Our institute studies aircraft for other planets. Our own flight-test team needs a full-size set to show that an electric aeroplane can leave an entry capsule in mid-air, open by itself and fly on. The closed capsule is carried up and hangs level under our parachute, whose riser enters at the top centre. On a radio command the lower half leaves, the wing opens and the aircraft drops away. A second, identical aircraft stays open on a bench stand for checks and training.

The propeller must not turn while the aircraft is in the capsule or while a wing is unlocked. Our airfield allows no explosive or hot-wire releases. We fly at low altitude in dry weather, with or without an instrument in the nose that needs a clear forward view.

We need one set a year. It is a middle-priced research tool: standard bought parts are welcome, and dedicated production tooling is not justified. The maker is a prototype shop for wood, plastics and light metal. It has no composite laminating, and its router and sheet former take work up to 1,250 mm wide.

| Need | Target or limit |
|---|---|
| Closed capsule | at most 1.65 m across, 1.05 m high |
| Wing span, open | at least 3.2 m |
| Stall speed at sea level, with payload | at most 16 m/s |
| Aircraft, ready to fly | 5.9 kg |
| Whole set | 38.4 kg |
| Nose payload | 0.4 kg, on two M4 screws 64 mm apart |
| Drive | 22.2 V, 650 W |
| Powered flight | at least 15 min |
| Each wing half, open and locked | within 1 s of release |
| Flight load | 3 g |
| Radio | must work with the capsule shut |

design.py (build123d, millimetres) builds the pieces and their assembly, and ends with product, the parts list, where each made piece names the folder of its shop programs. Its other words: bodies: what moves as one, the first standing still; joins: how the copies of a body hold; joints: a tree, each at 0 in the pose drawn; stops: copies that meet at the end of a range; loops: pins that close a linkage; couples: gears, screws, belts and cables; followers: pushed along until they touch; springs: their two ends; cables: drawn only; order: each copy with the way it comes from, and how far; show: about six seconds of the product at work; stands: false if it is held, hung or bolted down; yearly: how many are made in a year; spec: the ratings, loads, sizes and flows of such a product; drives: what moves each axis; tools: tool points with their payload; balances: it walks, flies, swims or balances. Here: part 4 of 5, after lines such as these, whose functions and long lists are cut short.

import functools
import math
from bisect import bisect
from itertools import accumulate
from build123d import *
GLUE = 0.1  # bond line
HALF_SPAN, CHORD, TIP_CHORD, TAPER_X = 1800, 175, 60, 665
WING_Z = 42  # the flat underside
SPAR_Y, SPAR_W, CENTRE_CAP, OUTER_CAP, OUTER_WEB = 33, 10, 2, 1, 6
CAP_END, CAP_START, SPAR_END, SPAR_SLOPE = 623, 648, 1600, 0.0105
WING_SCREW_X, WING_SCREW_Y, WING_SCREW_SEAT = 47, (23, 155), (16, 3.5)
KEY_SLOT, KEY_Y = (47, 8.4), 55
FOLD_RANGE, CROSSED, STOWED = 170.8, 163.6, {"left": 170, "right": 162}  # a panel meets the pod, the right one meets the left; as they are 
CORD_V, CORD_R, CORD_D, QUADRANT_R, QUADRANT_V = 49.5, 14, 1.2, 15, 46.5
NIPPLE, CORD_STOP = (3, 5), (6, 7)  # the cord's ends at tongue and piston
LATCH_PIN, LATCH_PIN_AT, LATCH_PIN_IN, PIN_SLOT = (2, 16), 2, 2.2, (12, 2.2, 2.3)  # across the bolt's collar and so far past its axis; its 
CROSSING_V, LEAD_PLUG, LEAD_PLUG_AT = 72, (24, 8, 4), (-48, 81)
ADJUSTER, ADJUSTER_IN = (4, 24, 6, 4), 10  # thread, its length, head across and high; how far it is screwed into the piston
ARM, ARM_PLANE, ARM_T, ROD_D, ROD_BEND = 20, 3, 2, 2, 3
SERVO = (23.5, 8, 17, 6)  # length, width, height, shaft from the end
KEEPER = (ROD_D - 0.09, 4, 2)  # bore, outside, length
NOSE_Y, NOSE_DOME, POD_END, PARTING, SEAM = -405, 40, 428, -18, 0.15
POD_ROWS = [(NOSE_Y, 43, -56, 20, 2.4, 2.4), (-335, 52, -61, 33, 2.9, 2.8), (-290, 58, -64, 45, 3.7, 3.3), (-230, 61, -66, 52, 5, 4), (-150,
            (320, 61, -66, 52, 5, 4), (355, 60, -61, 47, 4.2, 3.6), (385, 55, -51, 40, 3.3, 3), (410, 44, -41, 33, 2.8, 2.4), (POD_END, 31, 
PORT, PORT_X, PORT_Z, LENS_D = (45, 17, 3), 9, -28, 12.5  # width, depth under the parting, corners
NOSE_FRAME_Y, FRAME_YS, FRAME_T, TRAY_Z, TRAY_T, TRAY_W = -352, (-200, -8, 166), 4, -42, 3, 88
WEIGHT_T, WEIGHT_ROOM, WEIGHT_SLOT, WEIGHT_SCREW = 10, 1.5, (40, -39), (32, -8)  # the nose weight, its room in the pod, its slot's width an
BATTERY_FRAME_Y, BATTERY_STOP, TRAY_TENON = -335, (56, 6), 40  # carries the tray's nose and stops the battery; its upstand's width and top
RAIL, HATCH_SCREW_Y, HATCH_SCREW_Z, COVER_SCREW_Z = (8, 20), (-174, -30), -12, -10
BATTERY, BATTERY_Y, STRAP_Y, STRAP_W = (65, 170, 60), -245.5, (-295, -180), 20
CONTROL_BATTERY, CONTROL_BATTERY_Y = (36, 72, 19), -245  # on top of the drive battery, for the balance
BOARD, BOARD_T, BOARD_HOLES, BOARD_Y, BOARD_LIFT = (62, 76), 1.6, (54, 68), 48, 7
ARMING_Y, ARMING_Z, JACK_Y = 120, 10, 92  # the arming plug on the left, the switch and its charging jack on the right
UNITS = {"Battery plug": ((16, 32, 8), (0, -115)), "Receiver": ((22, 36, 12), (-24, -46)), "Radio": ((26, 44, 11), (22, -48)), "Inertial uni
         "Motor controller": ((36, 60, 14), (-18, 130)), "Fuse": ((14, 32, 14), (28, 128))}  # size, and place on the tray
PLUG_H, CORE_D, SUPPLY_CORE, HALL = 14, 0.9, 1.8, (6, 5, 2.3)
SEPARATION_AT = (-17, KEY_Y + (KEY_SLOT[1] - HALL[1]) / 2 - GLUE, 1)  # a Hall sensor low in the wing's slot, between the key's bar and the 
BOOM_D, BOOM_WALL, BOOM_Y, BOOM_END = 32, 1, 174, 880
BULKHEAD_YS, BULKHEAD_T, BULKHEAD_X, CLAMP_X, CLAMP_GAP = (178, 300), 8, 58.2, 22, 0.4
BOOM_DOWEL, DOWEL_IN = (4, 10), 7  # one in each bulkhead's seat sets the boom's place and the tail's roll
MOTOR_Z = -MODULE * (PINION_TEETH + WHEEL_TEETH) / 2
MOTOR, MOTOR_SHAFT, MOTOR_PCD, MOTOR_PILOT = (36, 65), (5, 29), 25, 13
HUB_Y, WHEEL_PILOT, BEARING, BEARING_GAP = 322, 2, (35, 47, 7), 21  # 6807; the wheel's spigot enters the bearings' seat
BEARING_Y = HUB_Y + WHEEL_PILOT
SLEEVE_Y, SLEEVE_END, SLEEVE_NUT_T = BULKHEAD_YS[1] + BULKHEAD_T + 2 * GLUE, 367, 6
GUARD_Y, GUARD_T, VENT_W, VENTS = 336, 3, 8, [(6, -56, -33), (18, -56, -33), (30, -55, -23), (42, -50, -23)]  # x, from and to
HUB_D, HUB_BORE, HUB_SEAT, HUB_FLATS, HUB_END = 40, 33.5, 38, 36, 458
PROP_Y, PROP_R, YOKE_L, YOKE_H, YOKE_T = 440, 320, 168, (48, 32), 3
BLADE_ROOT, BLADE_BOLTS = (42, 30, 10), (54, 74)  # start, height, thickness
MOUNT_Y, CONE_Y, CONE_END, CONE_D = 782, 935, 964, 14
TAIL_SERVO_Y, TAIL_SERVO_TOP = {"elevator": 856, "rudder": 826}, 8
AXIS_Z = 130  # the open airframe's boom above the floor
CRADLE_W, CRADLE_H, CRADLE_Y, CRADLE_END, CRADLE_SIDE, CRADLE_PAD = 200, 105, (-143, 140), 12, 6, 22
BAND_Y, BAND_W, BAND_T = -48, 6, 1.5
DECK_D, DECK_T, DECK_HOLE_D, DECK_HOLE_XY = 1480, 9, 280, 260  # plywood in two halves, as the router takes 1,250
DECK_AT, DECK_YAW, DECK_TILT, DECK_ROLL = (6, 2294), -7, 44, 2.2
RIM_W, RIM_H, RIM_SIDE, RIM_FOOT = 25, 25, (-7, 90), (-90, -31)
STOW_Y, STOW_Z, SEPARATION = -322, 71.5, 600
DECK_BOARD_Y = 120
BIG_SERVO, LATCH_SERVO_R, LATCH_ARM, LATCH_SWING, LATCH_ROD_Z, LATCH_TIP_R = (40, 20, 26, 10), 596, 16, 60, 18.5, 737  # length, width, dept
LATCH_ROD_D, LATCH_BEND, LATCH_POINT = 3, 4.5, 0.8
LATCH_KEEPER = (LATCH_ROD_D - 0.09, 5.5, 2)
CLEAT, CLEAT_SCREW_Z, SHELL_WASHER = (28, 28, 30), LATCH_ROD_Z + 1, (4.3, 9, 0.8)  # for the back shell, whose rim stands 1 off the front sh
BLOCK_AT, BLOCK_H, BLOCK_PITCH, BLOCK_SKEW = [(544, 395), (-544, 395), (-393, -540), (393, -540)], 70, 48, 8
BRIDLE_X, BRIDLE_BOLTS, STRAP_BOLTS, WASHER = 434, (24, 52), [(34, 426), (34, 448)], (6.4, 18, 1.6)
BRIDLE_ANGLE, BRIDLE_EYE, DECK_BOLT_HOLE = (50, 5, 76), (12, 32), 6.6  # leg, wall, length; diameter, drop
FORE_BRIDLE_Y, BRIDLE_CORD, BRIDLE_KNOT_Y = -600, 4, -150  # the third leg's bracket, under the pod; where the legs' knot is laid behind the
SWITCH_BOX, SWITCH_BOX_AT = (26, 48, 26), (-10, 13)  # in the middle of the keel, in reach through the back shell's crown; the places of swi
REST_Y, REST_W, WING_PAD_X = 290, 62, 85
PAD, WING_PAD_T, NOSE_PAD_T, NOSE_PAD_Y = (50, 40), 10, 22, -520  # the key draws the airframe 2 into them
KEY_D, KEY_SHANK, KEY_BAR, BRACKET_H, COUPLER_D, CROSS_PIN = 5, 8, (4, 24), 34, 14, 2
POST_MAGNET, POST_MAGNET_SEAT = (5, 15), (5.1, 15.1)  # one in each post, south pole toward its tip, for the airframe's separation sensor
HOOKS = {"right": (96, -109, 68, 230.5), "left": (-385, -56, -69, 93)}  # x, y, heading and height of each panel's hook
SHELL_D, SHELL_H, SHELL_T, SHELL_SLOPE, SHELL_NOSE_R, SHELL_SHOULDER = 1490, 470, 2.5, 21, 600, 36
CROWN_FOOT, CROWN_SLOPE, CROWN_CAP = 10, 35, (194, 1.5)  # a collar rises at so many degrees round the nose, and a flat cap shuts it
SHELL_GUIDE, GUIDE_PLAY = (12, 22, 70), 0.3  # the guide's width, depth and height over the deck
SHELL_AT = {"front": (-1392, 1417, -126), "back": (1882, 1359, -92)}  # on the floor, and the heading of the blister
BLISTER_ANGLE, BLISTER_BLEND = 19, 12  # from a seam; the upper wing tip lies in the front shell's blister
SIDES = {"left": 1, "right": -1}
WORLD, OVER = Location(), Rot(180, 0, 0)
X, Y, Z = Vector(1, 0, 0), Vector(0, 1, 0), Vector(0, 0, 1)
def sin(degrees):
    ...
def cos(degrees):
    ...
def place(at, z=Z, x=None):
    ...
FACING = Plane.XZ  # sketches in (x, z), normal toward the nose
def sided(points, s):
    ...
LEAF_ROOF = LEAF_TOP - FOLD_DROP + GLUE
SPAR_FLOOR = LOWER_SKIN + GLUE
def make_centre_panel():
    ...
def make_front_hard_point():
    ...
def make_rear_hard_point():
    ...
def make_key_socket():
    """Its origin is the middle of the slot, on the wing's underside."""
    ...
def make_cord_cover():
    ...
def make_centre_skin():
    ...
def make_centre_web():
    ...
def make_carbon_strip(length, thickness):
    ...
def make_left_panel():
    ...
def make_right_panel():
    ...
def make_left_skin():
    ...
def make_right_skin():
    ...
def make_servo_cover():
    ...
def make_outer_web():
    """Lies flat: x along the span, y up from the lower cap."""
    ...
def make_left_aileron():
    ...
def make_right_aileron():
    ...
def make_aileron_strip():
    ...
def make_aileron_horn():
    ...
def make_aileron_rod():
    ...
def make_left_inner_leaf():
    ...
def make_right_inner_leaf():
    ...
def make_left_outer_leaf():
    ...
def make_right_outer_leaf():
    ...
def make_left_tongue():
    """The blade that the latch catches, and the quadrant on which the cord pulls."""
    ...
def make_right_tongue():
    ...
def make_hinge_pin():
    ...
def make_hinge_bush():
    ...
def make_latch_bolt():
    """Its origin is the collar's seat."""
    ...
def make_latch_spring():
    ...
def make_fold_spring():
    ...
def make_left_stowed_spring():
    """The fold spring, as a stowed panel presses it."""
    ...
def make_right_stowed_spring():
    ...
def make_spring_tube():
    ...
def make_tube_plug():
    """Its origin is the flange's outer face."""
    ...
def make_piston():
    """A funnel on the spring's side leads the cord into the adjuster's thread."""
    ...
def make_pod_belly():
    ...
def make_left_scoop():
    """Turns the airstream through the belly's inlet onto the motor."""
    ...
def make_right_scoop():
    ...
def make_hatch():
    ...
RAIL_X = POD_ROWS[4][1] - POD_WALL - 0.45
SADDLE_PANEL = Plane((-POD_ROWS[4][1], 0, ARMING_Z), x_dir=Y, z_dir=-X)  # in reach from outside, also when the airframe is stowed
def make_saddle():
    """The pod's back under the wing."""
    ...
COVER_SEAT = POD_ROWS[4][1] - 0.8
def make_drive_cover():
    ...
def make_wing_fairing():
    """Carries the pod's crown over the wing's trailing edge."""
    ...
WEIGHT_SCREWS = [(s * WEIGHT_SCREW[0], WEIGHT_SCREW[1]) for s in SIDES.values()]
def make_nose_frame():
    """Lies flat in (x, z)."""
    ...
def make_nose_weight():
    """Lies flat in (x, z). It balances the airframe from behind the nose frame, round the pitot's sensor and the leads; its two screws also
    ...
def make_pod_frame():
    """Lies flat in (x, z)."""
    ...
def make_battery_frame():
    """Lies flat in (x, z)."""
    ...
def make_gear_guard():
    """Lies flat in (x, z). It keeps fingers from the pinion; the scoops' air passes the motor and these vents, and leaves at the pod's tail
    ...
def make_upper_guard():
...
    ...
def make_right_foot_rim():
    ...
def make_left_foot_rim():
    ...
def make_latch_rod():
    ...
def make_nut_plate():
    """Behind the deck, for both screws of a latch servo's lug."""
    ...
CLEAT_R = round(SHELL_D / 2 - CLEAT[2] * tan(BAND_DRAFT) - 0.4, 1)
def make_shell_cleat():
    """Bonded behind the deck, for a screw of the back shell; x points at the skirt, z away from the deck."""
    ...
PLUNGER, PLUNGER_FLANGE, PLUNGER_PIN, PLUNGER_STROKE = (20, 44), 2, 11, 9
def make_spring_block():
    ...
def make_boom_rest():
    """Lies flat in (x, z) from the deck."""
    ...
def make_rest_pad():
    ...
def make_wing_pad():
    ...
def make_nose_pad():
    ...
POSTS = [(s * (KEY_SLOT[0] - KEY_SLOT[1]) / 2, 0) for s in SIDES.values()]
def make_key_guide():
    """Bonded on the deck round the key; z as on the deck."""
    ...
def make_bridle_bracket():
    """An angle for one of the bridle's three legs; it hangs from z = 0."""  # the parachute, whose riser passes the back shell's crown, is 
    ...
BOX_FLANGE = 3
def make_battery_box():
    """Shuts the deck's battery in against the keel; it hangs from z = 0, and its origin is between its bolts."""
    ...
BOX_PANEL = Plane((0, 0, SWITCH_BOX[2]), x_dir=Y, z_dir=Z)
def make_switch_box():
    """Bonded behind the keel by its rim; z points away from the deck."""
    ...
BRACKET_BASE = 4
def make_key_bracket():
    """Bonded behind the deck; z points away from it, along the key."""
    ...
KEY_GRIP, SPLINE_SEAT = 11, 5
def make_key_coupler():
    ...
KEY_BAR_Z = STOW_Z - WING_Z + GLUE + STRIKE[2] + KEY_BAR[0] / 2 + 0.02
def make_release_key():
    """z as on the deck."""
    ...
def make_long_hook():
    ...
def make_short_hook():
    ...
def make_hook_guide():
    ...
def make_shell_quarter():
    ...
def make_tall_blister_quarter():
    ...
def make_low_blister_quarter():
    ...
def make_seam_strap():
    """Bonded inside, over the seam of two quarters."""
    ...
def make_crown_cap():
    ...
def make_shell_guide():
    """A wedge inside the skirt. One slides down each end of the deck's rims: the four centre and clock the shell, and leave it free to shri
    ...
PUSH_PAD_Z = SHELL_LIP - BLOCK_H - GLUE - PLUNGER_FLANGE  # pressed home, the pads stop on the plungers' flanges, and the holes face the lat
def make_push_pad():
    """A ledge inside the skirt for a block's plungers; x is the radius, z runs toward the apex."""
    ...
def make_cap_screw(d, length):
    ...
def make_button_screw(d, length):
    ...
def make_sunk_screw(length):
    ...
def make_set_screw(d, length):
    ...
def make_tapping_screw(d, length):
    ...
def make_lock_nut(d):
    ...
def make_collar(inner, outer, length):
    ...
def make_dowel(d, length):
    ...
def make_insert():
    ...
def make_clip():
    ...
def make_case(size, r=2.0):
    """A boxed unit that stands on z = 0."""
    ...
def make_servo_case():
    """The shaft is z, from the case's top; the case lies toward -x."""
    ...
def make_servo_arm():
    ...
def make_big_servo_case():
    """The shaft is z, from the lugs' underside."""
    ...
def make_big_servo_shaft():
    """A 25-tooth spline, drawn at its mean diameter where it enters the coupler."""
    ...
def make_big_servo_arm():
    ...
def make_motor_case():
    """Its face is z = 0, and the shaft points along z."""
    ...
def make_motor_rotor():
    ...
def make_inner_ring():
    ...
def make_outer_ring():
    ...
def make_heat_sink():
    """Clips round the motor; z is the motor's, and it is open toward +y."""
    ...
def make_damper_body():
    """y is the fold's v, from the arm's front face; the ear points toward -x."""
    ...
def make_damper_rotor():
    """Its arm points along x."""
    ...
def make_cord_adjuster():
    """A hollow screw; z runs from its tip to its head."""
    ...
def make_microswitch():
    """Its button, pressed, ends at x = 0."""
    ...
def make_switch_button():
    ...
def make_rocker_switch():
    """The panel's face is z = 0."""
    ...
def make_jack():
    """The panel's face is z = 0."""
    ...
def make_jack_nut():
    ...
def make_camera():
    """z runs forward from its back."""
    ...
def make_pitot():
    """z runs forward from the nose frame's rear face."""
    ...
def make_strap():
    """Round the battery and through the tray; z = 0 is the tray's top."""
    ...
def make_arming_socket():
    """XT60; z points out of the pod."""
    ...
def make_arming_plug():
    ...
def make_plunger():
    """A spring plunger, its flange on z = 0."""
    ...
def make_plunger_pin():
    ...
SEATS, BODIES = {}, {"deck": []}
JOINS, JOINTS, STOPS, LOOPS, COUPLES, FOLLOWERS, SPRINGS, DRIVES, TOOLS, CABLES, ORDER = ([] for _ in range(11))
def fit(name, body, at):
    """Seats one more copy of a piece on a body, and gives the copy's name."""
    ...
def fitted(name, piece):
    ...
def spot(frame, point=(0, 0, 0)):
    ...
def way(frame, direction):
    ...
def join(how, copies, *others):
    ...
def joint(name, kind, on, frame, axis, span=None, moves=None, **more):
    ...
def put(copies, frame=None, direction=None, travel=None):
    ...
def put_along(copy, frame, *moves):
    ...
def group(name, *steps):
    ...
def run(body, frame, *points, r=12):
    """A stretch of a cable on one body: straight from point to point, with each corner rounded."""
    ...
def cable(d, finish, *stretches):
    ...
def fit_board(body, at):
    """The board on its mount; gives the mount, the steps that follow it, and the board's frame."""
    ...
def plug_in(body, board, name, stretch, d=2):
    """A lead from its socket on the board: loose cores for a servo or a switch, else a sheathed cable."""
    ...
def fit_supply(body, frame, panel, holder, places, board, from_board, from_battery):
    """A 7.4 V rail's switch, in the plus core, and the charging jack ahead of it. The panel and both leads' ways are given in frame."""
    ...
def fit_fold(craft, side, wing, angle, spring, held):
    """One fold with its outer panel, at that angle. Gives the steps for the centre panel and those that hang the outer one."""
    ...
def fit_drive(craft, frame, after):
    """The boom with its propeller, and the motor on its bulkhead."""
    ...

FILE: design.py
def fit_airframe(craft, frame, angles, held, after):
    """A whole aircraft with its folds at those angles; gives its group and the belly that it rests on."""
    body, wing = f"{craft} fuselage", frame * Pos(0, 0, WING_Z)
    standing = lambda y: frame * FACING.offset(-y - FRAME_T).location
    belly, hatch, saddle, cover, fairing = (fit(name, body, frame) for name in ("Pod belly", "Hatch", "Saddle", "Drive cover", "Wing fairing"))
    nose, frames = fit("Nose frame", body, standing(NOSE_FRAME_Y)), [fit("Battery frame", body, standing(BATTERY_FRAME_Y)), *(fit("Pod frame", body, standing(y)) for y in FRAME_YS)]
    scoops = {s: fit(f"{side.capitalize()} scoop", body, frame) for side, s in SIDES.items()}
    tray, floor = fit("Tray", body, frame * Pos(0, 0, TRAY_Z + GLUE)), frame * Pos(0, 0, TRAY_TOP)
    rails = [fit("Hatch rail", body, frame * place((s * RAIL_X, sum(HATCH_SCREW_Y) / 2, PARTING), Z, X * s)) for s in SIDES.values()]
    camera = fit("Camera", body, frame * place((PORT_X, NOSE_FRAME_Y - GLUE, PORT_Z), -Y, X))
    pitot = fit("Pitot", body, frame * place((-PORT_X, NOSE_FRAME_Y + FRAME_T + GLUE, PORT_Z), -Y, X))
    weight = fit("Nose weight", body, standing(NOSE_FRAME_Y + WEIGHT_T))
    weight_screws = [fit("Short screw", body, standing(NOSE_FRAME_Y) * Pos(*at, FRAME_T)) for at in WEIGHT_SCREWS]  # with thread locker
    battery, straps = fit("Drive battery", body, floor * Pos(0, BATTERY_Y)), [fit("Strap", body, floor * Pos(0, y)) for y in STRAP_Y]
    units = [fit(name, body, floor * Pos(*at, GLUE)) for name, (_, at) in UNITS.items()]
    control_battery = fit("Control battery", body, floor * Pos(0, CONTROL_BATTERY_Y, BATTERY[2] + GLUE))
    guard, upper_guard = (fit(name, body, frame * FACING.offset(-GUARD_Y - GUARD_T).location) for name in ("Gear guard", "Upper guard"))
    mount, board_steps, board = fit_board(body, floor * Pos(0, BOARD_Y, GLUE))
    arming_at = frame * place((POD_ROWS[4][1] - 0.5, ARMING_Y, ARMING_Z), X, Y)
    arming, plug = fit("Arming socket", body, arming_at), fit("Arming plug", body, arming_at)
    control_lead = [(0, y, TRAY_TOP + BATTERY[2] + CONTROL_BATTERY[2] / 2) for y in (CONTROL_BATTERY_Y + CONTROL_BATTERY[1] / 2, BATTERY_Y + BATTERY[1] / 2)]
    switch_steps = fit_supply(body, frame, SADDLE_PANEL.location, saddle, (ARMING_Y, JACK_Y), board, [(-4, 70, 2), (-28, 100, 6)], [*control_lead, (-24, -60, 24), (-32, 20, 14), (-36, 76, 12)])
    sideways = lambda name, x, ys, z: {s: [fit(name, body, frame * place((s * x, y, z), X * s)) for y in ys] for s in SIDES.values()}
    hatch_screws = sideways("Tapping screw", POD_ROWS[4][1] - 0.1, HATCH_SCREW_Y, HATCH_SCREW_Z)
    cover_screws = sideways("Cover screw", COVER_SEAT, [y + BULKHEAD_T / 2 for y in BULKHEAD_YS], COVER_SCREW_Z)
    inserts = [fit("Insert", body, wing * Pos(s * WING_SCREW_X, y)) for y in WING_SCREW_Y for s in SIDES.values()]
    wing_screws = [fit(name, body, wing * Pos(s * WING_SCREW_X, y, z)) for name, y, z in zip(("Long screw", "Short screw"), WING_SCREW_Y, WING_SCREW_SEAT) for s in SIDES.values()]
    hard_points = [fit(name, body, wing * Pos(s * WING_SCREW_X, y)) for name, y in zip(("Front hard point", "Rear hard point"), WING_SCREW_Y) for s in SIDES.values()]
    bulkheads, drive_steps = fit_drive(craft, frame, after)

    panel, skin, socket = fit("Centre panel", body, wing), fit("Centre skin", body, wing), fit("Key socket", body, wing * Pos(0, KEY_Y))
    separation = fit("Hall sensor", body, wing * Pos(SEPARATION_AT))
    caps = [fit("Centre cap", body, wing * Pos(-CAP_END, SPAR_Y, z)) for z in (SPAR_FLOOR, LEAF_ROOF)]
    web = fit("Centre web", body, wing * Pos(0, SPAR_Y, SPAR_FLOOR + CENTRE_CAP + GLUE))
    folds = {side: fit_fold(craft, side, wing, angles[side], f"{side.capitalize()} stowed spring" if held else "Fold spring", held.get(side, {})) for side in SIDES}
    for side, under in (("left", belly), ("right", folds["left"]["panel"] if held else belly)):
        STOPS.append({"joint": f"{craft} {side} fold", "at": folds[side]["spare"], "between": [folds[side]["panel"], under]})

    covers = [cover for fold in folds.values() for cover in fold["covers"]]
    join("glue", [nose, *frames, guard, *rails, *bulkheads, saddle, *scoops.values()], belly)
    join("glue", upper_guard, cover)
    join("glue", [camera, pitot, weight], nose)  # the weight stays when its screws come out for a payload
    join("glue", [*frames, mount], tray)
    join("glue", units, tray)  # hook-and-loop tape, here and under the control battery
    join("glue", control_battery, battery)
    join("tie", straps, battery, tray)  # closed by their hooks and loops
    join("press", inserts, saddle)  # knurled, and melted in
    join("glue", arming, saddle)
    join("press", plug, arming)  # held by its sprung contacts, and pulled by hand
    join("glue", covers, skin)  # adhesive tape
    join("glue", [*caps, skin, fairing, socket, *hard_points, *(c for fold in folds.values() for c in fold["glued"])], panel)
    join("glue", separation, socket)
    join("glue", [web, *(fold["leaf"] for fold in folds.values())], *caps)
    TOOLS.append({"on": camera, "at": spot(frame, (PORT_X, NOSE_Y + 10, PORT_Z)), "payload_kg": 0.4})  # with it or without it, the airframe balances ahead of its neutral point
    wire_airframe(body, frame, board, {name: lead for fold in folds.values() for name, lead in fold["leads"].items()})

    up = lambda *copies: [put(c, frame, Z, 110) for c in copies]
    centre = group(f"{craft} centre wing", put(panel), *(put(c, wing, -Z, 30) for c in (caps[1], web, *folds["left"]["inside"], *folds["right"]["inside"], caps[0], skin, hard_points, socket, separation)),
                   *folds["left"]["after_skin"], *folds["right"]["after_skin"], *up(fairing))
    nose_set = group(f"{craft} nose", put(nose), put(camera, frame, -Y, 10), put(pitot, frame, Y, 55), put(weight, frame, Y, 15), put(weight_screws, frame, -Y, 15))
    saddle_set = group(f"{craft} saddle", put(saddle), *up(inserts), put(arming, frame, X, 20), *switch_steps)
    cover_set = group(f"{craft} drive cover", put(cover), put(upper_guard, frame, -Z, 80))
    tray_set = group(f"{craft} tray", put(tray), *up(battery), {"put": straps, "in_place": "threaded"}, *up(control_battery, units, mount), *board_steps)
    whole = group(f"{craft} airframe", put(belly), *(put(scoop, frame, X * s, 20) for s, scoop in scoops.items()), put_along(nose_set, frame, (0, 25, 0), (0, 0, 110)), *up(frames),
                  put_along(tray_set, frame, (0, 6, 0), (0, 0, 110)), *up(rails, guard), *drive_steps, *up(saddle_set, cover_set, hatch),
                  *(put(cover_screws[s] + hatch_screws[s], frame, X * s, 15) for s in SIDES.values()), *up(centre, wing_screws), put(plug, frame, X, 12), *folds["left"]["hang"], *folds["right"]["hang"])
    return whole, belly


# Supply rails of an airframe:
#   22.2 V, 25 A and 40 A at peak from the drive battery through its plug, the fuse and the arming plug (pulled, it cuts the drive) to the motor controller, on 3.5 mm leads; three 3 mm phases reach the motor.
#   The motor's position sensors and thermistor have their own lead to that controller, which cuts back at 100 C, and holds the blades level for stowage and landing.
#   7.4 V, 5 A from the control battery past its charging jack and through the switch to the board and its fuse: the four servos (1 A each at stall) and the motor controller's signal on servo sockets, the camera on a JST XH socket.
#   5 V, 0.3 A from the board, on JST PH sockets: receiver, radio, inertial unit, pitot, the propeller's Hall sensor, the separation sensor, and each fold's two switches in series.
#   The motor may run only when all four switches are shut, and the separation sensor has seen the deck's magnet and then lost it for 0.4 s.
# Supply rail of the deck: 7.4 V, 5 A from its own battery past a charging jack and through a switch, which is left off until the capsule hangs, to a second board, whose sensor sockets stay empty:
#   receiver; four latch servos, which move together (0.6 A each under the shell's load); the upper panel's hook; the other hook, once that panel is latched; and the key, once both are (1.5 A each at stall).

def wire_airframe(body, frame, board, wing_leads):
    lead = lambda name, *points, d=2: plug_in(body, board, name, run(body, frame, *points), d)
    top = lambda name, x=0, y=0: (UNITS[name][1][0] + x, UNITS[name][1][1] + y, TRAY_TOP + GLUE + UNITS[name][0][2])
    onto = lambda name, x=0, y=0, rise=10: [Vector(top(name, x, y)) + Z * rise, top(name, x, y)]
    back, high = BATTERY_Y + BATTERY[1] / 2, TRAY_TOP + BATTERY[2]
    (_, long, tall), (_, middle) = UNITS["Battery plug"]
    pole = lambda s, end, more=0: (s * 3.6, middle + end * (long / 2 + more), TRAY_TOP + GLUE + tall / 2)  # XT60
    for s, colour in ((1, "red"), (-1, "black")):
        cable(3.5, f"{colour} silicone", run(body, frame, (s * 10, back, -22), (s * 9, back + 12, -22), pole(s, -1, 10), pole(s, -1)))
    cable(3.5, "red silicone", run(body, frame, pole(1, 1), pole(1, 1, 12), (42, -60, 0), (42, 70, -2), (34, 108, -8), top("Fuse", 0, -10)))
    cable(3.5, "red silicone", run(body, frame, top("Fuse", 0, 10), (30, 140, -8), (31, 130, 7), (44.5, ARMING_Y + 3.5, ARMING_Z)))
    cable(3.5, "red silicone", run(body, frame, (44.5, ARMING_Y - 3.5, ARMING_Z), (26, 112, 9), (2, 108, -6), top("Motor controller", 12, -24)))
    cable(3.5, "black silicone", run(body, frame, pole(-1, 1), pole(-1, 1, 12), (-42, -60, 0), (-42, 70, -2), (-34, 100, -8), top("Motor controller", -12, -24)))
    for k in (-1, 0, 1):
        x, y, z = -36 + 4 * k, BULKHEAD_YS[0], -30
        cable(3, "black silicone", run(body, frame, (-22 + 6 * k, UNITS["Motor controller"][1][1] + UNITS["Motor controller"][0][1] / 2, z), (x + 4, y - 2, z), (x + 2, y + 12, z - 2), (-20 + 6 * k, y + 36, MOTOR_Z + 4 * k), (-6 + 6 * k, BULKHEAD_YS[1] - MOTOR[1], MOTOR_Z + 4 * k)))
    cable(3, "black plastic", run(body, frame, (-8, UNITS["Motor controller"][1][1] + UNITS["Motor controller"][0][1] / 2, -28), (-26, BULKHEAD_YS[0] - 2, -24), (-26, BULKHEAD_YS[0] + 12, -25), (-8, BULKHEAD_YS[0] + 36, -31), (4, BULKHEAD_YS[1] - MOTOR[1], -32)))
    lead("receiver", (-24, 5, -8), *onto("Receiver", 0, 12))
    lead("radio", (-14, 20, -2), (12, -20, -2), *onto("Radio", 0, 16))
    lead("inertial unit", (16, 8, -9), *onto("Inertial unit", rise=14))
    for name, x, end in (("pitot", -5, (-PORT_X, NOSE_FRAME_Y + FRAME_T + 5, PORT_Z + 9)), ("camera", 5, (PORT_X, NOSE_FRAME_Y - 8, PORT_Z + 12))):
        nose = [(x, NOSE_FRAME_Y + 11, high - 6), (-PORT_X, NOSE_FRAME_Y + 10, 0)] if name == "pitot" else [(x, NOSE_FRAME_Y + 12, high - 6), (7, NOSE_FRAME_Y + 2, 6), (PORT_X, NOSE_FRAME_Y - 7, 0)]
        lead(name, (x + 10, 10, 8), (4.5 * x, back + 30, high + 4), (4.5 * x, STRAP_Y[0], high + 4), (x, BATTERY_Y - BATTERY[1] / 2 + 12, high + 4), (x, BATTERY_Y - BATTERY[1] / 2 - 1, high + 3), *nose, end)
    lead("servo 5", (4, 92, -10), *onto("Motor controller", 4, -14))
    lead("hall sensor", (16, 110, -16), (30, 165, -24), (30, BULKHEAD_YS[0] + 14, -27), (28, BULKHEAD_YS[1] - 4, -27), (24, BULKHEAD_YS[1] + 7, -26), (14, BULKHEAD_YS[1] + 9.3, -MAGNET_R), (HALL[0] / 2, BULKHEAD_YS[1] + 9.3, -MAGNET_R), d=1.5)
    lead("separation", *(Vector(SEPARATION_AT) + Z * z for z in (WING_Z - 30, WING_Z)), d=1.5)
    for name, (x, z), y, end in (("servo 3", (-8, -6), TAIL_SERVO_Y["elevator"], (-7, -SERVO[1] / 2)), ("servo 4", (-6, -8.5), TAIL_SERVO_Y["rudder"], (-SERVO[1] / 2, -7.5))):
        lead(name, (x, 110, z - 2), (x, BOOM_Y, z), (x, MOUNT_Y - 10, z), (x, y - 20, z), (end[0], y - 10, end[1]))
    for name, plug in (("left aileron", "servo 7"), ("right aileron", "servo 1"), ("left switch", "left switch"), ("right switch", "right switch")):
        plug_in(body, board, plug, [[on, at, [-v for v in w]] for on, at, w in wing_leads[name][::-1]])


def fit_cradle(body, belly):
    across_y = lambda y: FACING.offset(-y).location
    stations = (CRADLE_Y[0] + CRADLE_END, CRADLE_Y[1])
    ends, pads = [fit("Cradle end", body, across_y(y)) for y in stations], [fit("Cradle pad", body, across_y(y - 1)) for y in stations]
    sides = [fit("Cradle side", body, Plane.YZ.offset(x).location) for x in (CRADLE_W / 2 - CRADLE_SIDE, -CRADLE_W / 2)]
    floor, band = fit("Cradle floor", body, WORLD), fit("Band", body, Pos(0, BAND_Y))
    join("glue", [*ends, floor], *sides)
    for end, cushion in zip(ends, pads):
        join("glue", end, cushion, floor)
    join("rests", belly, *pads)
    join("tie", band, *sides)
    return group("cradle", put(floor), put(ends, WORLD, Z, 20), put(sides[0], WORLD, X, 20), put(sides[1], WORLD, -X, 20), put(pads, WORLD, Z, 60)), band


def fit_deck_servo(name, at, output, screw, screw_face, span):
    """A large servo, its output on a driven hinge; the screws go in against screw_face."""
    case, shaft = fit("Deck servo", "deck", at), fit(output, name, at * Rot(0, 0, -LATCH_SWING / 2))
    screws = [fit(screw, "deck", at * screw_face * Pos(*lug)) for lug in LUGS]
    joint(name, "hinge", "deck", at * Pos(0, 0, LUG_T), Z, span)
    DRIVES.append({"joint": name, "by": [case, shaft], "rated": 0.8, "peak": 1.3, "speed": 300})
    return [case, shaft], screws


def fit_deck(deck):
    """Gives the deck's group, and the steps that follow the stowed airframe."""
    back, keel_face = -DECK_T, -2 * DECK_T - GLUE
    front, behind = (lambda *copies, d=d: [put(c, deck, Z * d, 80) for c in copies] for d in (1, -1))
    under = lambda x: halves[x < 0]
    halves = [fit(name, "deck", deck) for name in ("Right deck", "Left deck")]
    keel, rims = fit("Keel", "deck", deck * Pos(0, 0, keel_face)), [fit(name, "deck", deck * Pos(0, 0, GLUE)) for name in ("Right rim", "Left rim", "Left foot rim", "Right foot rim")]
    rest, cushion = fit("Boom rest", "deck", deck * FACING.offset(-REST_Y - 12.5).location), fit("Rest pad", "deck", deck * Pos(0, 0, STOW_Z) * FACING.offset(-REST_Y - 5).location)
    pads = [fit("Wing pad", "deck", deck * Pos(s * WING_PAD_X, STOW_Y + 0.3 * CHORD)) for s in SIDES.values()]
    nose_pad, key_guide = fit("Nose pad", "deck", deck * Pos(0, NOSE_PAD_Y)), fit("Key guide", "deck", deck * Pos(0, DECK_KEY_Y, GLUE))
    join("glue", [keel, rest, nose_pad, key_guide], *halves)
    magnets = [fit("Post magnet", "deck", deck * Pos(x, DECK_KEY_Y + y, GLUE + POST_MAGNET_SEAT[1] - POST_MAGNET[1])) for x, y in POSTS]
    join("glue", magnets, key_guide)
    join("glue", cushion, rest)
    for half, wing_pad in zip(halves, pads):
        join("glue", wing_pad, half)
    steps, last = [put(keel), *front(*halves, rest, cushion, [*pads, nose_pad], group("key guide", put(key_guide), put(magnets, deck, -Z, 20)))], []
    for k, (x, y) in enumerate(BLOCK_AT):
        at = deck * Pos(x, y, GLUE) * Rot(0, 0, -math.copysign(BLOCK_SKEW, x))
        block = fit("Spring block", "deck", at)
        join("glue", block, under(x))
        steps += front(block)
        for side, s in SIDES.items():
            name, seat = f"block {k + 1} {side} plunger", at * Pos(s * BLOCK_PITCH / 2, 0, BLOCK_H + GLUE)
            plunger = [fit("Plunger", "deck", seat), fit("Plunger pin", name, seat)]
            join("glue", plunger[0], block)
            joint(name, "slide", "deck", seat, -Z, (0, PLUNGER_STROKE), holds_by="load")  # the front shell presses it in, against its own spring
            steps += front(plunger)

    mount, board_steps, board = fit_board("deck", deck * Pos(0, DECK_BOARD_Y, keel_face - GLUE) * OVER)
    receiver = fit("Receiver", "deck", deck * Pos(-22, DECK_BOARD_Y + 90, keel_face - GLUE) * OVER)
    clip_at = deck * Pos(*(sum(p) / 2 for p in zip(*STRAP_BOLTS)), keel_face)
    battery_x = STRAP_BOLTS[0][0] - 12.2 - CONTROL_BATTERY[0] / 2
    clip, battery = fit("Battery box", "deck", clip_at), fit("Control battery", "deck", clip_at * Pos(battery_x - STRAP_BOLTS[0][0], 0) * OVER)
    eyes = [*(place((s * BRIDLE_X, 0, back), Z, X * s) for s in SIDES.values()), place((0, FORE_BRIDLE_Y, keel_face), Z, -Y)]
    brackets = [fit("Bridle bracket", "deck", deck * at) for at in eyes]
    stacks = (("Bridle bolt", BRIDLE_HOLES, back - BRIDLE_ANGLE[1]), ("Keel bolt", FORE_BRIDLE_HOLES, keel_face - BRIDLE_ANGLE[1]), ("Clip bolt", STRAP_BOLTS, keel_face - BOX_FLANGE))
    washers = [fit("Deck washer", "deck", deck * Pos(*at)) for _, holes, _ in stacks for at in holes]
    bolts = [fit(name, "deck", deck * Pos(*at, WASHER[2])) for name, holes, _ in stacks for at in holes]
    nuts = [fit("Deck nut", "deck", deck * Pos(*at, z) * OVER) for _, holes, z in stacks for at in holes]
    on_deck, on_keel = back - BRIDLE_CORD, keel_face - BRIDLE_CORD
    side_leg = [(BRIDLE_X - 50, 0, on_deck), (240, 60, on_deck), (90, 50, on_keel), (48, 30, on_keel), (45, -110, on_keel)]
    fore_leg = [(0, FORE_BRIDLE_Y + 50, on_keel), (-80, -500, on_keel), (-105, -400, on_deck), (-105, -220, on_deck), (-85, -110, on_keel), (-35, -80, on_keel)]
    for at, slack in zip(eyes, (side_leg, sided(side_leg, -1), fore_leg)):  # drawn up, the legs meet over the capsule's centre of mass, inside the back shell's crown
        cable(BRIDLE_CORD, "white fabric", run("deck", deck, *(spot(at, (x, 0, -BRIDLE_EYE[1])) for x in (BRIDLE_ANGLE[0] / 2 + 2, 0)), *slack, (0, BRIDLE_KNOT_Y, on_keel), r=30))
    loom, box_at = keel_face - BOARD_LIFT - PLUG_H - 10, Pos(0, 0, keel_face - GLUE) * OVER
    box, notch = fit("Switch box", "deck", deck * box_at), [(0, y, keel_face - 4) for y in (SWITCH_BOX[1] / 2 + 16, SWITCH_BOX[1] / 2 - 4)]
    battery_lead = [(battery_x, y, keel_face - 10) for y in (sum(y for _, y in STRAP_BOLTS) / 2 - CONTROL_BATTERY[1] / 2, STRAP_BOLTS[0][1] - 60)]
    switch_steps = fit_supply("deck", deck, box_at * BOX_PANEL.location, box, SWITCH_BOX_AT, board, [(0, DECK_BOARD_Y - 20, loom), (0, DECK_BOARD_Y - 55, loom), *((x - 3, y, z) for x, y, z in notch)],
                              [*battery_lead, (42, DECK_BOARD_Y + 60, keel_face - 4), (42, DECK_BOARD_Y - 50, keel_face - 4), *((x + 3, y, z) for x, y, z in notch)])
    join("glue", [mount, box], keel)
    join("glue", receiver, keel)  # hook-and-loop tape
    steps += [*behind(mount, receiver, group("switch box", put(box), *switch_steps)), *board_steps, *behind(battery, clip, brackets), *front(washers, bolts), *behind(nuts)]
    lead = lambda name, *points, d=2: plug_in("deck", board, name, run("deck", deck, *points), d)
    lead("receiver", (-22, DECK_BOARD_Y + 50, loom), (-22, DECK_BOARD_Y + 78, keel_face - GLUE - UNITS["Receiver"][0][2]))

    for k, angle in enumerate(LATCH_ANGLES):
        name, at, radial = f"latch {k + 1}", deck * latch_seat(angle), Rot(0, 0, angle)
        servo, screws = fit_deck_servo(name, at, "Latch arm", "Servo bolt", Pos(0, 0, LUG_T), (0, LATCH_SWING))
        plates = [fit("Nut plate", "deck", at * Pos(x, 0, back) * OVER) for x in LUG_HOLES]  # their screws go in with thread locker
        pin = deck * radial * Pos(LATCH_PIN_R, 0, LATCH_ROD_Z)
        rod, keeper = fit("Latch rod", f"{name} rod", pin), fit("Latch keeper", f"{name} rod", pin * Pos(0, 0, -LATCH_BEND - ARM_T - LATCH_KEEPER[2] - 0.1))
        join("press", keeper, rod)
        joint(f"{name} rod", "hinge", name, pin * Pos(0, 0, -LATCH_BEND - ARM_T / 2), Z)
        LOOPS.append({"between": ["deck", f"{name} rod"], "type": "slot", "at": spot(deck * radial, (DECK_D / 2 - RIM_W + 4, 0, LATCH_ROD_Z)), "axis": way(deck, Z), "along": way(pin, X)})
        latch = group(name, put(servo), put(rod, deck, Z, 15), put(keeper, deck, -Z, 2))
        join("glue", rims[k], under(cos(angle)))
        cleat_at = deck * radial * Pos(CLEAT_R, 0, back - GLUE) * OVER
        eye = cleat_at * place((0, 0, CLEAT_SCREW_Z - GLUE), X)
        cleat, insert = fit("Shell cleat", "deck", cleat_at), fit("Insert", "deck", eye)
        parked = [fit("Shell washer", "deck", eye), fit("Short screw", "deck", eye * Pos(0, 0, SHELL_WASHER[2]))]  # they wait here while the back shell is off
        join("glue", cleat, under(cos(angle)))
        join("press", insert, cleat)  # knurled, and melted in
        steps += [*front(latch), *behind(plates), *front(screws), put(rims[k], pin, X, 40), *behind(cleat), *(put(c, eye, Z, 15) for c in (insert, *parked))]
        hole = lambda r, z: spot(Rot(0, 0, angle + 1.5), (LATCH_SERVO_R - r, 0, z))
        lead(f"servo {(6, 2, 1, 7)[k]}", *sided([(75, 75 + 10 * sin(angle), loom), (480, 75 + 10 * sin(angle), -20), (480, 340 * sin(angle), -20)], math.copysign(1, cos(angle))), hole(52, -20), hole(40, -DECK_T), hole(40, 0), hole(32, 9), spot(latch_seat(angle), (-BIG_SERVO[3], 0, 6)))

    def release(name, x, y, face, plug, turn):
        """A servo behind the deck that turns a shaft through it."""
        at = deck * Pos(x, y, face - GLUE) * OVER
        servo_at = at * Pos(0, 0, BRACKET_H + LUG_T) * OVER
        bracket, coupler = fit("Key bracket", "deck", at), fit("Key coupler", name, at * Pos(0, 0, BRACKET_BASE + 0.1))
        cross_pin = fit("Cross pin", name, at * place((0, -COUPLER_D / 2, BRACKET_BASE + 0.1 + KEY_GRIP / 2), Y))
        servo, screws = fit_deck_servo(name, servo_at, "Deck servo shaft", "Tapping screw", OVER, sorted((0, turn)))
        join("press", coupler, servo[1])  # the spline cuts its own seat; the shaft's pull goes from the coupler into the bracket
        join("press", cross_pin, coupler)
        join("glue", bracket, keel if face < back else under(x))
        end = Vector(spot(deck.inverse() * servo_at, (-BIG_SERVO[3], 0, -20)))
        lead(plug, (24 if x > 0 else -24, DECK_BOARD_Y - 70, loom), (24 if x > 0 else -24, -40, loom), end + (-36, 50, 0), end + (-18, 6, 0), end)
        return behind(group(f"{name} drive", put(bracket), *behind(coupler, servo, screws))), put(cross_pin, at, -Y, 20)

    key_drive, key_pin = release("release key", 0, DECK_KEY_Y, keel_face, "servo 4", 90)
    key_at = deck * Pos(0, DECK_KEY_Y)
    key, bar = fit("Release key", "release key", key_at), fit("Key bar", "release key", key_at * place((0, -KEY_BAR[1] / 2, KEY_BAR_Z), Y))
    join("press", bar, key)
    last += [{**behind(group("release key", put(key), put(bar, deck, Y, 40)))[0], "turn": {"at": spot(key_at), "axis": way(deck, Z), "angle": 90}}, *key_drive, key_pin]
    hooks = {}
    for (side, (x, y, heading, _)), piece, plug in zip(HOOKS.items(), ("Long hook", "Short hook"), ("servo 5", "servo 3")):
        drive, hook_pin = release(f"{side} hook", x, y, back, plug, -90)
        guide, hooks[side] = fit("Hook guide", "deck", deck * Pos(x, y, GLUE)), fit(piece, f"{side} hook", deck * Pos(x, y) * Rot(0, 0, heading))
        join("glue", guide, under(x))
        steps += [*drive, *front(guide)]
        last += [*front(hooks[side]), hook_pin]
    return group("deck", *steps), last, hooks

def fit_shell(name, x, y, heading):
    """A shell half on the floor. Shut on the deck, the front one has the deck's angle a at 180 - a of its own."""
    body, at = f"{name} shell", Pos(x, y, SHELL_H) * Rot(0, 0, heading + BLISTER_ANGLE) * OVER
    turn = lambda angle: at * Rot(0, 0, angle)
    quarters = [fit("Shell quarter" if k else {"front": "Tall blister quarter", "back": "Low blister quarter"}[name], body, turn(90 * k)) for k in range(4)]
    straps, cap = [fit("Seam strap", body, turn(90 * k)) for k in range(4)], fit("Crown cap", body, at * Pos(0, 0, -GLUE - CROWN_CAP[1]))
    for k, strap in enumerate(straps):
        join("glue", strap, quarters[k - 1], quarters[k])
    join("glue", cap, *quarters)  # the back shell's is only taped on, and is peeled off for the parachute's riser
    inside = []
    if name == "front":
        play = math.degrees((SHELL_GUIDE[0] / 2 + GUIDE_PLAY) / (DECK_D / 2))
        guides = [a for end in (RIM_SIDE[0] - play, RIM_FOOT[1] + play) for a in (end, 180 - end)]
        for piece, angles, seat in (("Push pad", [180 - math.degrees(math.atan2(v, u)) for u, v in BLOCK_AT], Pos(0, 0, PUSH_PAD_Z) * OVER), ("Shell guide", guides, WORLD)):
            for angle in angles:
                inside.append(fit(piece, body, turn(angle) * seat))
                join("glue", inside[-1], quarters[int(angle % 360 // 90)])
    joint(body, "slide", "deck", Pos(x, y), X * x, (0, 1200), loose=True)  # it stands on the floor until it is lifted onto the deck, where latch rods or screws take its four holes
    return group(body, put(quarters[0]), *(put(q, at, -Z, 500) for q in quarters[1:]), put(straps, at, Z, 500), put(cap, at, -Z, 20), *([put(inside, at, Z, 160)] if inside else []))


OPEN_AT = Pos(0, 0, AXIS_Z)
DECK = Pos(*DECK_AT, DECK_D / 2 * sin(DECK_TILT) + DECK_T * cos(DECK_TILT)) * Rot(0, 0, DECK_YAW) * Rot(DECK_TILT, 0, 0) * Rot(0, 0, DECK_ROLL)
STOWED_AT = DECK * Pos(0, STOW_Y, STOW_Z) * Rot(0, 180, 0)
FREED = {"right hook": -90, "stowed right fold": -STOWED["right"], "left hook": -90, "stowed left fold": -STOWED["left"], "release key": 90}  # both panels open and latch while the key and its posts still hold the airframe

deck_set, hook_steps, hook_copies = fit_deck(DECK)
joint("carrying", "slide", "deck", OPEN_AT, Z, (0, 1300), "open fuselage", loose=True)
joint("separation", "slide", "deck", STOWED_AT, -Z, (0, SEPARATION), "stowed fuselage", comes_out=True, after=FREED, holds_by="load")  # the key holds it; once free it falls away for good, and the air carries it
STOPS.append({"joint": "separation", "at": 0, "between": ["Centre panel-2", "Wing pad-1"]})
open_set, open_belly = fit_airframe("open", OPEN_AT, {"left": 0, "right": 0}, {}, {})
stowed_set, _ = fit_airframe("stowed", STOWED_AT, STOWED,
                             {"right": {"by": hook_copies["right"], "after": {"right hook": -90}},
                              "left": {"by": hook_copies["left"], "after": {"right hook": -90, "stowed right fold": -90, "left hook": -90}}}, {"after": {**FREED, "separation": SEPARATION}})
cradle_set, band_copy = fit_cradle("open fuselage", open_belly)
shell_sets = [fit_shell(name, *at) for name, at in SHELL_AT.items()]
ORDER += [put(deck_set), put(stowed_set, DECK, Z, 320), *hook_steps, put(cradle_set, WORLD, Z, 10), put(open_set, WORLD, Z, 120), {"put": [band_copy], "in_place": "tied"}, *(put(s, WORLD, Z, 10) for s in shell_sets)]

if __name__ == "__main__":
    assembly = Compound(children=[
        *fitted("Centre panel", make_centre_panel()),  # Centre panel
        *fitted("Left panel", make_left_panel()),  # Left panel
        *fitted("Right panel", make_right_panel()),  # Right panel
        *fitted("Left aileron", make_left_aileron()),  # Left aileron
        *fitted("Right aileron", make_right_aileron()),  # Right aileron
        *fitted("Tailplane", make_tailplane()),  # Tailplane
        *fitted("Elevator", make_elevator()),  # Elevator
        *fitted("Fin", make_fin()),  # Fin
        *fitted("Rudder", make_rudder()),  # Rudder
        *fitted("Skid", make_skid()),  # Skid
        *fitted("Pod belly", make_pod_belly()),  # Pod belly
        *fitted("Hatch", make_hatch()),  # Hatch
        *fitted("Centre web", make_centre_web()),  # Centre web
        *fitted("Outer web", make_outer_web()),  # Outer web
        *fitted("Hatch rail", make_hatch_rail()),  # Hatch rail
        *fitted("Centre skin", make_centre_skin()),  # Centre skin
        *fitted("Left skin", make_left_skin()),  # Left skin
        *fitted("Right skin", make_right_skin()),  # Right skin
        SEATS["Right deck"][0] * make_right_deck(),  # Right deck-1
        SEATS["Left deck"][0] * make_left_deck(),  # Left deck-1
        SEATS["Keel"][0] * make_keel(),  # Keel-1
        SEATS["Right rim"][0] * make_right_rim(),  # Right rim-1
        SEATS["Left rim"][0] * make_left_rim(),  # Left rim-1
        SEATS["Right foot rim"][0] * make_right_foot_rim(),  # Right foot rim-1
        SEATS["Left foot rim"][0] * make_left_foot_rim(),  # Left foot rim-1
        *fitted("Nose frame", make_nose_frame()),  # Nose frame
        *fitted("Pod frame", make_pod_frame()),  # Pod frame
        *fitted("Battery frame", make_battery_frame()),  # Battery frame
        *fitted("Gear guard", make_gear_guard()),  # Gear guard
        *fitted("Upper guard", make_upper_guard()),  # Upper guard
        *fitted("Tray", make_tray()),  # Tray
        *fitted("Cradle end", make_cradle_end()),  # Cradle end
        *fitted("Cradle side", make_cradle_side()),  # Cradle side
        SEATS["Cradle floor"][0] * make_cradle_floor(),  # Cradle floor-1
        *fitted("Blade", make_blade()),  # Blade
        *fitted("Aileron strip", make_aileron_strip()),  # Aileron strip
        *fitted("Elevator strip", make_elevator_strip()),  # Elevator strip
        *fitted("Rudder strip", make_rudder_strip()),  # Rudder strip
        *fitted("Cord cover", make_cord_cover()),  # Cord cover
        *fitted("Servo cover", make_servo_cover()),  # Servo cover
        *fitted("Saddle", make_saddle()),  # Saddle
        *fitted("Drive cover", make_drive_cover()),  # Drive cover
        *fitted("Left scoop", make_left_scoop()),  # Left scoop
        *fitted("Right scoop", make_right_scoop()),  # Right scoop
        *fitted("Wing fairing", make_wing_fairing()),  # Wing fairing
        *fitted("Tail mount", make_tail_mount()),  # Tail mount
        *fitted("Board mount", make_board_mount()),  # Board mount
        *fitted("Spring block", make_spring_block()),  # Spring block
        SEATS["Boom rest"][0] * make_boom_rest(),  # Boom rest-1
        SEATS["Battery box"][0] * make_battery_box(),  # Battery box-1
        SEATS["Switch box"][0] * make_switch_box(),  # Switch box-1
        *fitted("Key bracket", make_key_bracket()),  # Key bracket
        *fitted("Hook guide", make_hook_guide()),  # Hook guide
        *fitted("Push pad", make_push_pad()),  # Push pad
        *fitted("Shell guide", make_shell_guide()),  # Shell guide
        *fitted("Shell cleat", make_shell_cleat()),  # Shell cleat
        *fitted("Wheel", make_wheel()),  # Wheel
        *fitted("Piston", make_piston()),  # Piston
        *fitted("Cradle pad", make_cradle_pad()),  # Cradle pad
        SEATS["Rest pad"][0] * make_rest_pad(),  # Rest pad-1
        *fitted("Wing pad", make_wing_pad()),  # Wing pad
        SEATS["Nose pad"][0] * make_nose_pad(),  # Nose pad-1
        *fitted("Left inner leaf", make_left_inner_leaf()),  # Left inner leaf
        *fitted("Right inner leaf", make_right_inner_leaf()),  # Right inner leaf
        *fitted("Left outer leaf", make_left_outer_leaf()),  # Left outer leaf
        *fitted("Right outer leaf", make_right_outer_leaf()),  # Right outer leaf
        *fitted("Yoke plate", make_yoke_plate()),  # Yoke plate
        *fitted("Left tongue", make_left_tongue()),  # Left tongue
        *fitted("Right tongue", make_right_tongue()),  # Right tongue
        *fitted("Aileron horn", make_aileron_horn()),  # Aileron horn
        *fitted("Tail horn", make_tail_horn()),  # Tail horn
        *fitted("Spring tube", make_spring_tube()),  # Spring tube
        *fitted("Tube plug", make_tube_plug()),  # Tube plug
        *fitted("Key socket", make_key_socket()),  # Key socket
        SEATS["Key guide"][0] * make_key_guide(),  # Key guide-1
        *fitted("Boom", make_boom()),  # Boom
        *fitted("Bulkhead", make_bulkhead()),  # Bulkhead
        *fitted("Clamp cap", make_clamp_cap()),  # Clamp cap
        *fitted("Sleeve", make_sleeve()),  # Sleeve
        *fitted("Inner spacer", make_inner_spacer()),  # Inner spacer
        *fitted("Outer spacer", make_outer_spacer()),  # Outer spacer
        *fitted("Sleeve nut", make_sleeve_nut()),  # Sleeve nut
        *fitted("Hub", make_hub()),  # Hub
        *fitted("Yoke spacer", make_yoke_spacer()),  # Yoke spacer
        *fitted("Yoke nut", make_yoke_nut()),  # Yoke nut
        *fitted("Bridle bracket", make_bridle_bracket()),  # Bridle bracket
        *fitted("Key coupler", make_key_coupler()),  # Key coupler
        *fitted("Nut plate", make_nut_plate()),  # Nut plate
        *fitted("Front hard point", make_front_hard_point()),  # Front hard point
        *fitted("Rear hard point", make_rear_hard_point()),  # Rear hard point
        *fitted("Shell quarter", make_shell_quarter()),  # Shell quarter
        SEATS["Tall blister quarter"][0] * make_tall_blister_quarter(),  # Tall blister quarter-1
        SEATS["Low blister quarter"][0] * make_low_blister_quarter(),  # Low blister quarter-1
        *fitted("Seam strap", make_seam_strap()),  # Seam strap
        *fitted("Crown cap", make_crown_cap()),  # Crown cap
        *fitted("Aileron rod", make_aileron_rod()),  # Aileron rod
        *fitted("Elevator rod", make_elevator_rod()),  # Elevator rod
        *fitted("Rudder rod", make_rudder_rod()),  # Rudder rod
        *fitted("Latch rod", make_latch_rod()),  # Latch rod
        SEATS["Release key"][0] * make_release_key(),  # Release key-1
        SEATS["Long hook"][0] * make_long_hook(),  # Long hook-1
        SEATS["Short hook"][0] * make_short_hook(),  # Short hook-1
        *fitted("Hinge pin", make_hinge_pin()),  # Hinge pin
        *fitted("Latch bolt", make_latch_bolt()),  # Latch bolt
        *fitted("Latch spring", make_latch_spring()),  # Latch spring
        *fitted("Fold spring", make_fold_spring()),  # Fold spring
        SEATS["Left stowed spring"][0] * make_left_stowed_spring(),  # Left stowed spring-1
        SEATS["Right stowed spring"][0] * make_right_stowed_spring(),  # Right stowed spring-1
        *fitted("Pinion", make_pinion()),  # Pinion
        *fitted("Hinge bush", make_hinge_bush()),  # Hinge bush
        *fitted("Board", make_board()),  # Board
        *fitted("Nose weight", make_nose_weight()),  # Nose weight
        *fitted("Tongue screw", make_sunk_screw(10)),  # Tongue screw
        *fitted("Latch plug", make_set_screw(6, 6)),  # Latch plug
        *fitted("Pin clip", make_clip()),  # Pin clip
        *fitted("Long screw", make_button_screw(4, 25)),  # Long screw
        *fitted("Short screw", make_button_screw(4, 12)),  # Short screw
        *fitted("Insert", make_insert()),  # Insert
        *fitted("Cover screw", make_button_screw(3, 8)),  # Cover screw
        *fitted("Tapping screw", make_tapping_screw(2.9, 9.5)),  # Tapping screw
        *fitted("Board screw", make_tapping_screw(2.2, 6.5)),  # Board screw
        *fitted("Clamp screw", make_cap_screw(4, 20)),  # Clamp screw
        *fitted("Drive screw", make_cap_screw(3, 12)),  # Drive screw
        *fitted("Wheel screw", make_cap_screw(3, 10)),  # Wheel screw
        *fitted("Switch screw", make_cap_screw(2, 8)),  # Switch screw
        *fitted("Damper screw", make_button_screw(3, 10)),  # Damper screw
        *fitted("Pinion screw", make_set_screw(3, 5)),  # Pinion screw
        *fitted("Blade nut", make_lock_nut(4)),  # Blade nut
        *fitted("Magnet", make_collar(0, *MAGNET)),  # Magnet
        *fitted("Post magnet", make_collar(0, *POST_MAGNET)),  # Post magnet
        *fitted("Cross pin", make_dowel(CROSS_PIN, COUPLER_D)),  # Cross pin
        *fitted("Latch pin", make_dowel(*LATCH_PIN)),  # Latch pin
        *fitted("Boom dowel", make_dowel(*BOOM_DOWEL)),  # Boom dowel
        *fitted("Servo bolt", make_button_screw(3, 16)),  # Servo bolt
        SEATS["Key bar"][0] * make_dowel(*KEY_BAR),  # Key bar-1
        *fitted("Bridle bolt", make_button_screw(6, 25)),  # Bridle bolt
        *fitted("Keel bolt", make_button_screw(6, 35)),  # Keel bolt
        *fitted("Clip bolt", make_button_screw(6, 30)),  # Clip bolt
        *fitted("Deck nut", make_lock_nut(6)),  # Deck nut
        *fitted("Centre cap", make_carbon_strip(2 * CAP_END, CENTRE_CAP)),  # Centre cap
        *fitted("Outer cap", make_carbon_strip(SPAR_END - CAP_START, OUTER_CAP)),  # Outer cap
        *fitted("Servo", make_servo_case()),  # Servo
        *fitted("Servo arm", make_servo_arm()),  # Servo arm
        *fitted("Keeper", make_collar(*KEEPER)),  # Keeper
        *fitted("Latch keeper", make_collar(*LATCH_KEEPER)),  # Latch keeper
        *fitted("Deck washer", make_collar(*WASHER)),  # Deck washer
        *fitted("Shell washer", make_collar(*SHELL_WASHER)),  # Shell washer
        *fitted("Cord nipple", make_collar(CORD_D, *NIPPLE)),  # Cord nipple
        *fitted("Cord stop", make_collar(CORD_D, *CORD_STOP)),  # Cord stop
        *fitted("Cord adjuster", make_cord_adjuster()),  # Cord adjuster
        *fitted("Damper", make_damper_body()),  # Damper
        *fitted("Damper rotor", make_damper_rotor()),  # Damper rotor
        *fitted("Latch switch", make_microswitch()),  # Latch switch
        *fitted("Switch button", make_switch_button()),  # Switch button
        *fitted("Lead plug", make_case(LEAD_PLUG, 0.5)),  # Lead plug
        *fitted("Control switch", make_rocker_switch()),  # Control switch
        *fitted("Charging jack", make_jack()),  # Charging jack
        *fitted("Jack nut", make_jack_nut()),  # Jack nut
        *fitted("Inner ring", make_inner_ring()),  # Inner ring
        *fitted("Outer ring", make_outer_ring()),  # Outer ring
        *fitted("Motor", make_motor_case()),  # Motor
        *fitted("Motor rotor", make_motor_rotor()),  # Motor rotor
        *fitted("Heat sink", make_heat_sink()),  # Heat sink
        *fitted("Hall sensor", make_case(HALL, 0.5)),  # Hall sensor
        *fitted("Drive battery", make_case(BATTERY)),  # Drive battery
        *fitted("Control battery", make_case(CONTROL_BATTERY)),  # Control battery
        *fitted("Strap", make_strap()),  # Strap
        *fitted("Receiver", make_case(UNITS["Receiver"][0])),  # Receiver
        *fitted("Radio", make_case(UNITS["Radio"][0])),  # Radio
        *fitted("Inertial unit", make_case(UNITS["Inertial unit"][0])),  # Inertial unit
        *fitted("Motor controller", make_case(UNITS["Motor controller"][0])),  # Motor controller
        *fitted("Fuse", make_case(UNITS["Fuse"][0])),  # Fuse
        *fitted("Camera", make_camera()),  # Camera
        *fitted("Pitot", make_pitot()),  # Pitot
        *fitted("Battery plug", make_case(UNITS["Battery plug"][0])),  # Battery plug
        *fitted("Arming socket", make_arming_socket()),  # Arming socket
        *fitted("Arming plug", make_arming_plug()),  # Arming plug
        *fitted("Deck servo", make_big_servo_case()),  # Deck servo
        *fitted("Latch arm", make_big_servo_arm()),  # Latch arm
        *fitted("Deck servo shaft", make_big_servo_shaft()),  # Deck servo shaft
        *fitted("Plunger", make_plunger()),  # Plunger
        *fitted("Plunger pin", make_plunger_pin()),  # Plunger pin
        SEATS["Band"][0] * make_band(),  # Band-1
    ])

WHITE, RED, BARE = "white paint", "#b4141a paint", "aluminium"
AL, HARD_AL, STAINLESS = "aluminium 6061-T6", "aluminium 7075-T6", "stainless steel 304"


def thread(male, d, pitch, start, end):
    return {"male": male, "d": d, "pitch": pitch, "from": list(start), "to": list(end)}


def unit(name, material, finish, grams, **more):
    return {"bought": name, "material": material, "finish": finish, "grams": grams, **more}


MADE = [
    ("spruce", WHITE, "Centre panel, Left panel, Right panel, Left aileron, Right aileron, Tailplane, Elevator, Fin, Rudder, Skid"),
    ("PC", RED, "Pod belly, Hatch"),
    ("spruce", "spruce", "Centre web, Outer web, Hatch rail"),
    ("plywood", WHITE, "Centre skin, Left skin, Right skin, Right deck, Left deck, Keel, Right rim, Left rim, Right foot rim, Left foot rim"),
    ("plywood", "plywood", "Nose frame, Pod frame, Battery frame, Gear guard, Upper guard, Tray, Cradle end, Cradle side, Cradle floor"),
    ("maple", "grey paint", "Blade"),
    ("PET", "white plastic", "Aileron strip, Elevator strip, Rudder strip, Cord cover, Servo cover"),
    ("ABS", RED, "Saddle, Drive cover, Left scoop, Right scoop"),
    ("ABS", WHITE, "Wing fairing, Shell quarter, Tall blister quarter, Low blister quarter, Crown cap"),
    ("ABS", "white plastic", "Seam strap"),
    ("ABS", "silver paint", "Tail mount"),
    ("PETG", "white plastic", "Board mount, Spring block, Boom rest, Battery box, Switch box, Key bracket, Hook guide, Push pad, Shell guide, Shell cleat"),
    ("acetal (POM)", "white plastic", "Wheel, Piston"),
    ("foam", "black foam", "Cradle pad, Rest pad"),
    ("foam", "white foam", "Wing pad, Nose pad"),
    (HARD_AL, BARE, "Yoke plate"),
    (HARD_AL, "clear anodised aluminium", "Left inner leaf, Right inner leaf, Left outer leaf, Right outer leaf"),
    (HARD_AL, "dark grey anodised aluminium", "Left tongue, Right tongue, Key socket"),
    (AL, BARE, "Aileron horn, Tail horn, Spring tube, Tube plug, Key guide, Boom, Bulkhead, Clamp cap, Sleeve, Inner spacer, Outer spacer, Sleeve nut, Hub, Yoke spacer, Yoke nut, Bridle bracket, Key coupler, Nut plate, Front hard point, Rear hard point"),
    (STAINLESS, "stainless steel", "Aileron rod, Elevator rod, Rudder rod, Latch rod, Release key, Long hook, Short hook"),
    ("stainless steel 420", "stainless steel", "Hinge pin, Latch bolt"),
    ("spring steel", "steel", "Latch spring, Fold spring, Left stowed spring, Right stowed spring"),
    ("steel C45", "blackened steel", "Pinion"),
    ("phosphor bronze", "bronze", "Hinge bush"),
    ("FR4", "green", "Board"),
    ("mild steel S235", "zinc steel", "Nose weight"),
]
PIECES = {name: {"folder": name.lower().replace(" ", "_"), "material": material, "finish": finish} for material, finish, names in MADE for name in names.split(", ")}
for strip_name in ("Aileron strip", "Elevator strip", "Rudder strip"):
    PIECES[strip_name]["flexible"] = True
for name, threads in {
        "Sleeve": [thread(True, BEARING[0], 1, (0, 0, BEARING_Y - SLEEVE_Y + BEARING_STACK), (0, 0, SLEEVE_END - SLEEVE_Y))], "Sleeve nut": [thread(False, BEARING[0], 1, (0, 0, 0), (0, 0, SLEEVE_NUT_T))],
        "Hub": [thread(True, HUB_SEAT, 1, (0, 0, PROP_Y + BLADE_ROOT[2] / 2 - HUB_Y), (0, 0, HUB_END - HUB_Y))], "Yoke nut": [thread(False, HUB_SEAT, 1, (0, 0, 0), (0, 0, 8))]}.items():
    PIECES[name]["threads"] = threads

SMALL_SERVO, LARGE_SERVO = "wing servo 8 mm, metal gears, ball bearing, 7.4 V 1 A, 0.5 N m", "standard servo 40 x 20, metal gears, 25-tooth spline, 7.4 V 1.5 A, 1.3 N m"
BRUSHLESS = "sensored brushless gear motor 36 x 65 with thermistor, 4.4:1, 360 rpm/V at its shaft, 22.2 V 30 A 650 W"
VANE_DAMPER = "two-way rotary vane damper 18 x 30 with arm, 180 degrees, 0.5 N m s/rad, 4 N m"  # the left and the right fold open in opposite senses; it brakes the whole swing of either
SPRING_PLUNGER = "spring plunger 20 x 44, stroke 9, 15 N"
MICROSWITCH = "subminiature microswitch 12.8 x 5.8, 30 V 0.1 A, spring return"
PIECES |= {name: {"bought": standard, **more} for name, standard, more in (
    ("Tongue screw", "ISO10642 M3x10", {}), ("Latch plug", "ISO4026 M6x6", {}), ("Pin clip", "DIN6799 3.2", {}), ("Long screw", "ISO7380 M4x25", {}), ("Short screw", "ISO7380 M4x12", {}),
    ("Insert", "INSERT M4x8", {}), ("Cover screw", "ISO7380 M3x8", {}), ("Tapping screw", "TAPPING 2.9x9.5", {}), ("Board screw", "TAPPING 2.2x6.5", {}), ("Clamp screw", "ISO4762 M4x20", {}),
    ("Drive screw", "ISO4762 M3x12", {}), ("Pinion screw", "ISO4026 M3x5", {}), ("Blade nut", "ISO10511 M4", {}), ("Magnet", "MAGNET 4x6", {}), ("Cross pin", "ISO2338 2x14", {}),
    ("Servo bolt", "ISO7380 M3x16", {}), ("Bridle bolt", "ISO7380 M6x25", {"finish": "brass"}), ("Clip bolt", "ISO7380 M6x30", {"finish": "brass"}), ("Keel bolt", "ISO7380 M6x35", {"finish": "brass"}), ("Deck nut", "ISO7040 M6", {}),
    ("Wheel screw", "ISO4762 M3x10", {}), ("Switch screw", "ISO4762 M2x8", {}), ("Damper screw", "ISO7380 M3x10", {}), ("Latch pin", "ISO2338 2x16", {}), ("Boom dowel", "ISO2338 4x10", {}),
    ("Shell washer", "ISO7089 M4", {}), ("Control switch", "SWITCH rocker", {}), ("Charging jack", "JACK 5.5x2.1", {}), ("Jack nut", "ISO4035 M8x1", {}), ("Post magnet", "MAGNET 5x15", {}))}
PIECES |= {
    "Centre cap": unit("pultruded carbon strip 10 x 2", "carbon fibre", "black plastic", 39), "Outer cap": unit("pultruded carbon strip 10 x 1", "carbon fibre", "black plastic", 15),
    "Servo": unit(SMALL_SERVO, AL, "black plastic", 8), "Servo arm": unit(SMALL_SERVO, "PA6", "white plastic", 1), "Keeper": unit("push-on pushrod keeper for 2 mm wire", "TPU", "white plastic", 0.1),
    "Latch keeper": unit("push-on pushrod keeper for 3 mm wire", "TPU", "white plastic", 0.1), "Deck washer": unit("large washer 6.4 x 18 x 1.6", "steel", "brass", 2.8),
    "Cord nipple": unit("swaged nipple 3 x 5 for 1.2 mm cord", STAINLESS, "stainless steel", 0.2), "Cord stop": unit("screw nipple 6 x 7 for 1.2 mm cord", "brass C360", "brass", 1.6),
    "Cord adjuster": unit("cable adjuster M4 x 24 for 1.2 mm cord", "brass C360", "brass", 3, threads=[thread(True, ADJUSTER[0], 0.7, (0, 0, 0), (0, 0, ADJUSTER[1]))]),
    "Damper": unit(VANE_DAMPER, "zinc", "zinc", 30), "Damper rotor": unit(VANE_DAMPER, "steel", "steel", 14), "Key bar": unit("hardened dowel pin ISO 8734 4 x 24", "bearing steel 100Cr6", "steel", 2.4),
    "Lead plug": unit("servo plug and socket, 3 poles, keyed, 3 A", "PA6", "black plastic", 1), "Heat sink": unit("clip-on heat sink for 36 mm motors, 50 long", AL, "black anodised aluminium", 39),
    "Latch switch": unit(MICROSWITCH, "PBT-GF30", "black plastic", 1), "Switch button": unit(MICROSWITCH, "PBT-GF30", "red plastic", 0.02),
    "Inner ring": unit("ball bearing 6807-2Z, 35 x 47 x 7", "bearing steel 100Cr6", "steel", 12), "Outer ring": unit("ball bearing 6807-2Z, 35 x 47 x 7", "bearing steel 100Cr6", "steel", 17),
    "Motor": unit(BRUSHLESS, AL, "black anodised aluminium", 220, threads=[thread(False, 3, 0.5, (s * MOTOR_PCD / 2, 0, 0), (s * MOTOR_PCD / 2, 0, -6)) for s in SIDES.values()]),
    "Motor rotor": unit(BRUSHLESS, "steel", "steel", 70), "Hall sensor": unit("Hall switch, potted, 5 V", "PBT-GF30", "black plastic", 0.15),
    "Drive battery": unit("lithium polymer battery 6S 22.2 V 9 Ah 40 A, with protection and thermistor", "PVC", "blue plastic", 1300),
    "Control battery": unit("lithium polymer battery 2S 7.4 V 1.8 Ah, with protection and thermistor", "PVC", "blue plastic", 95),
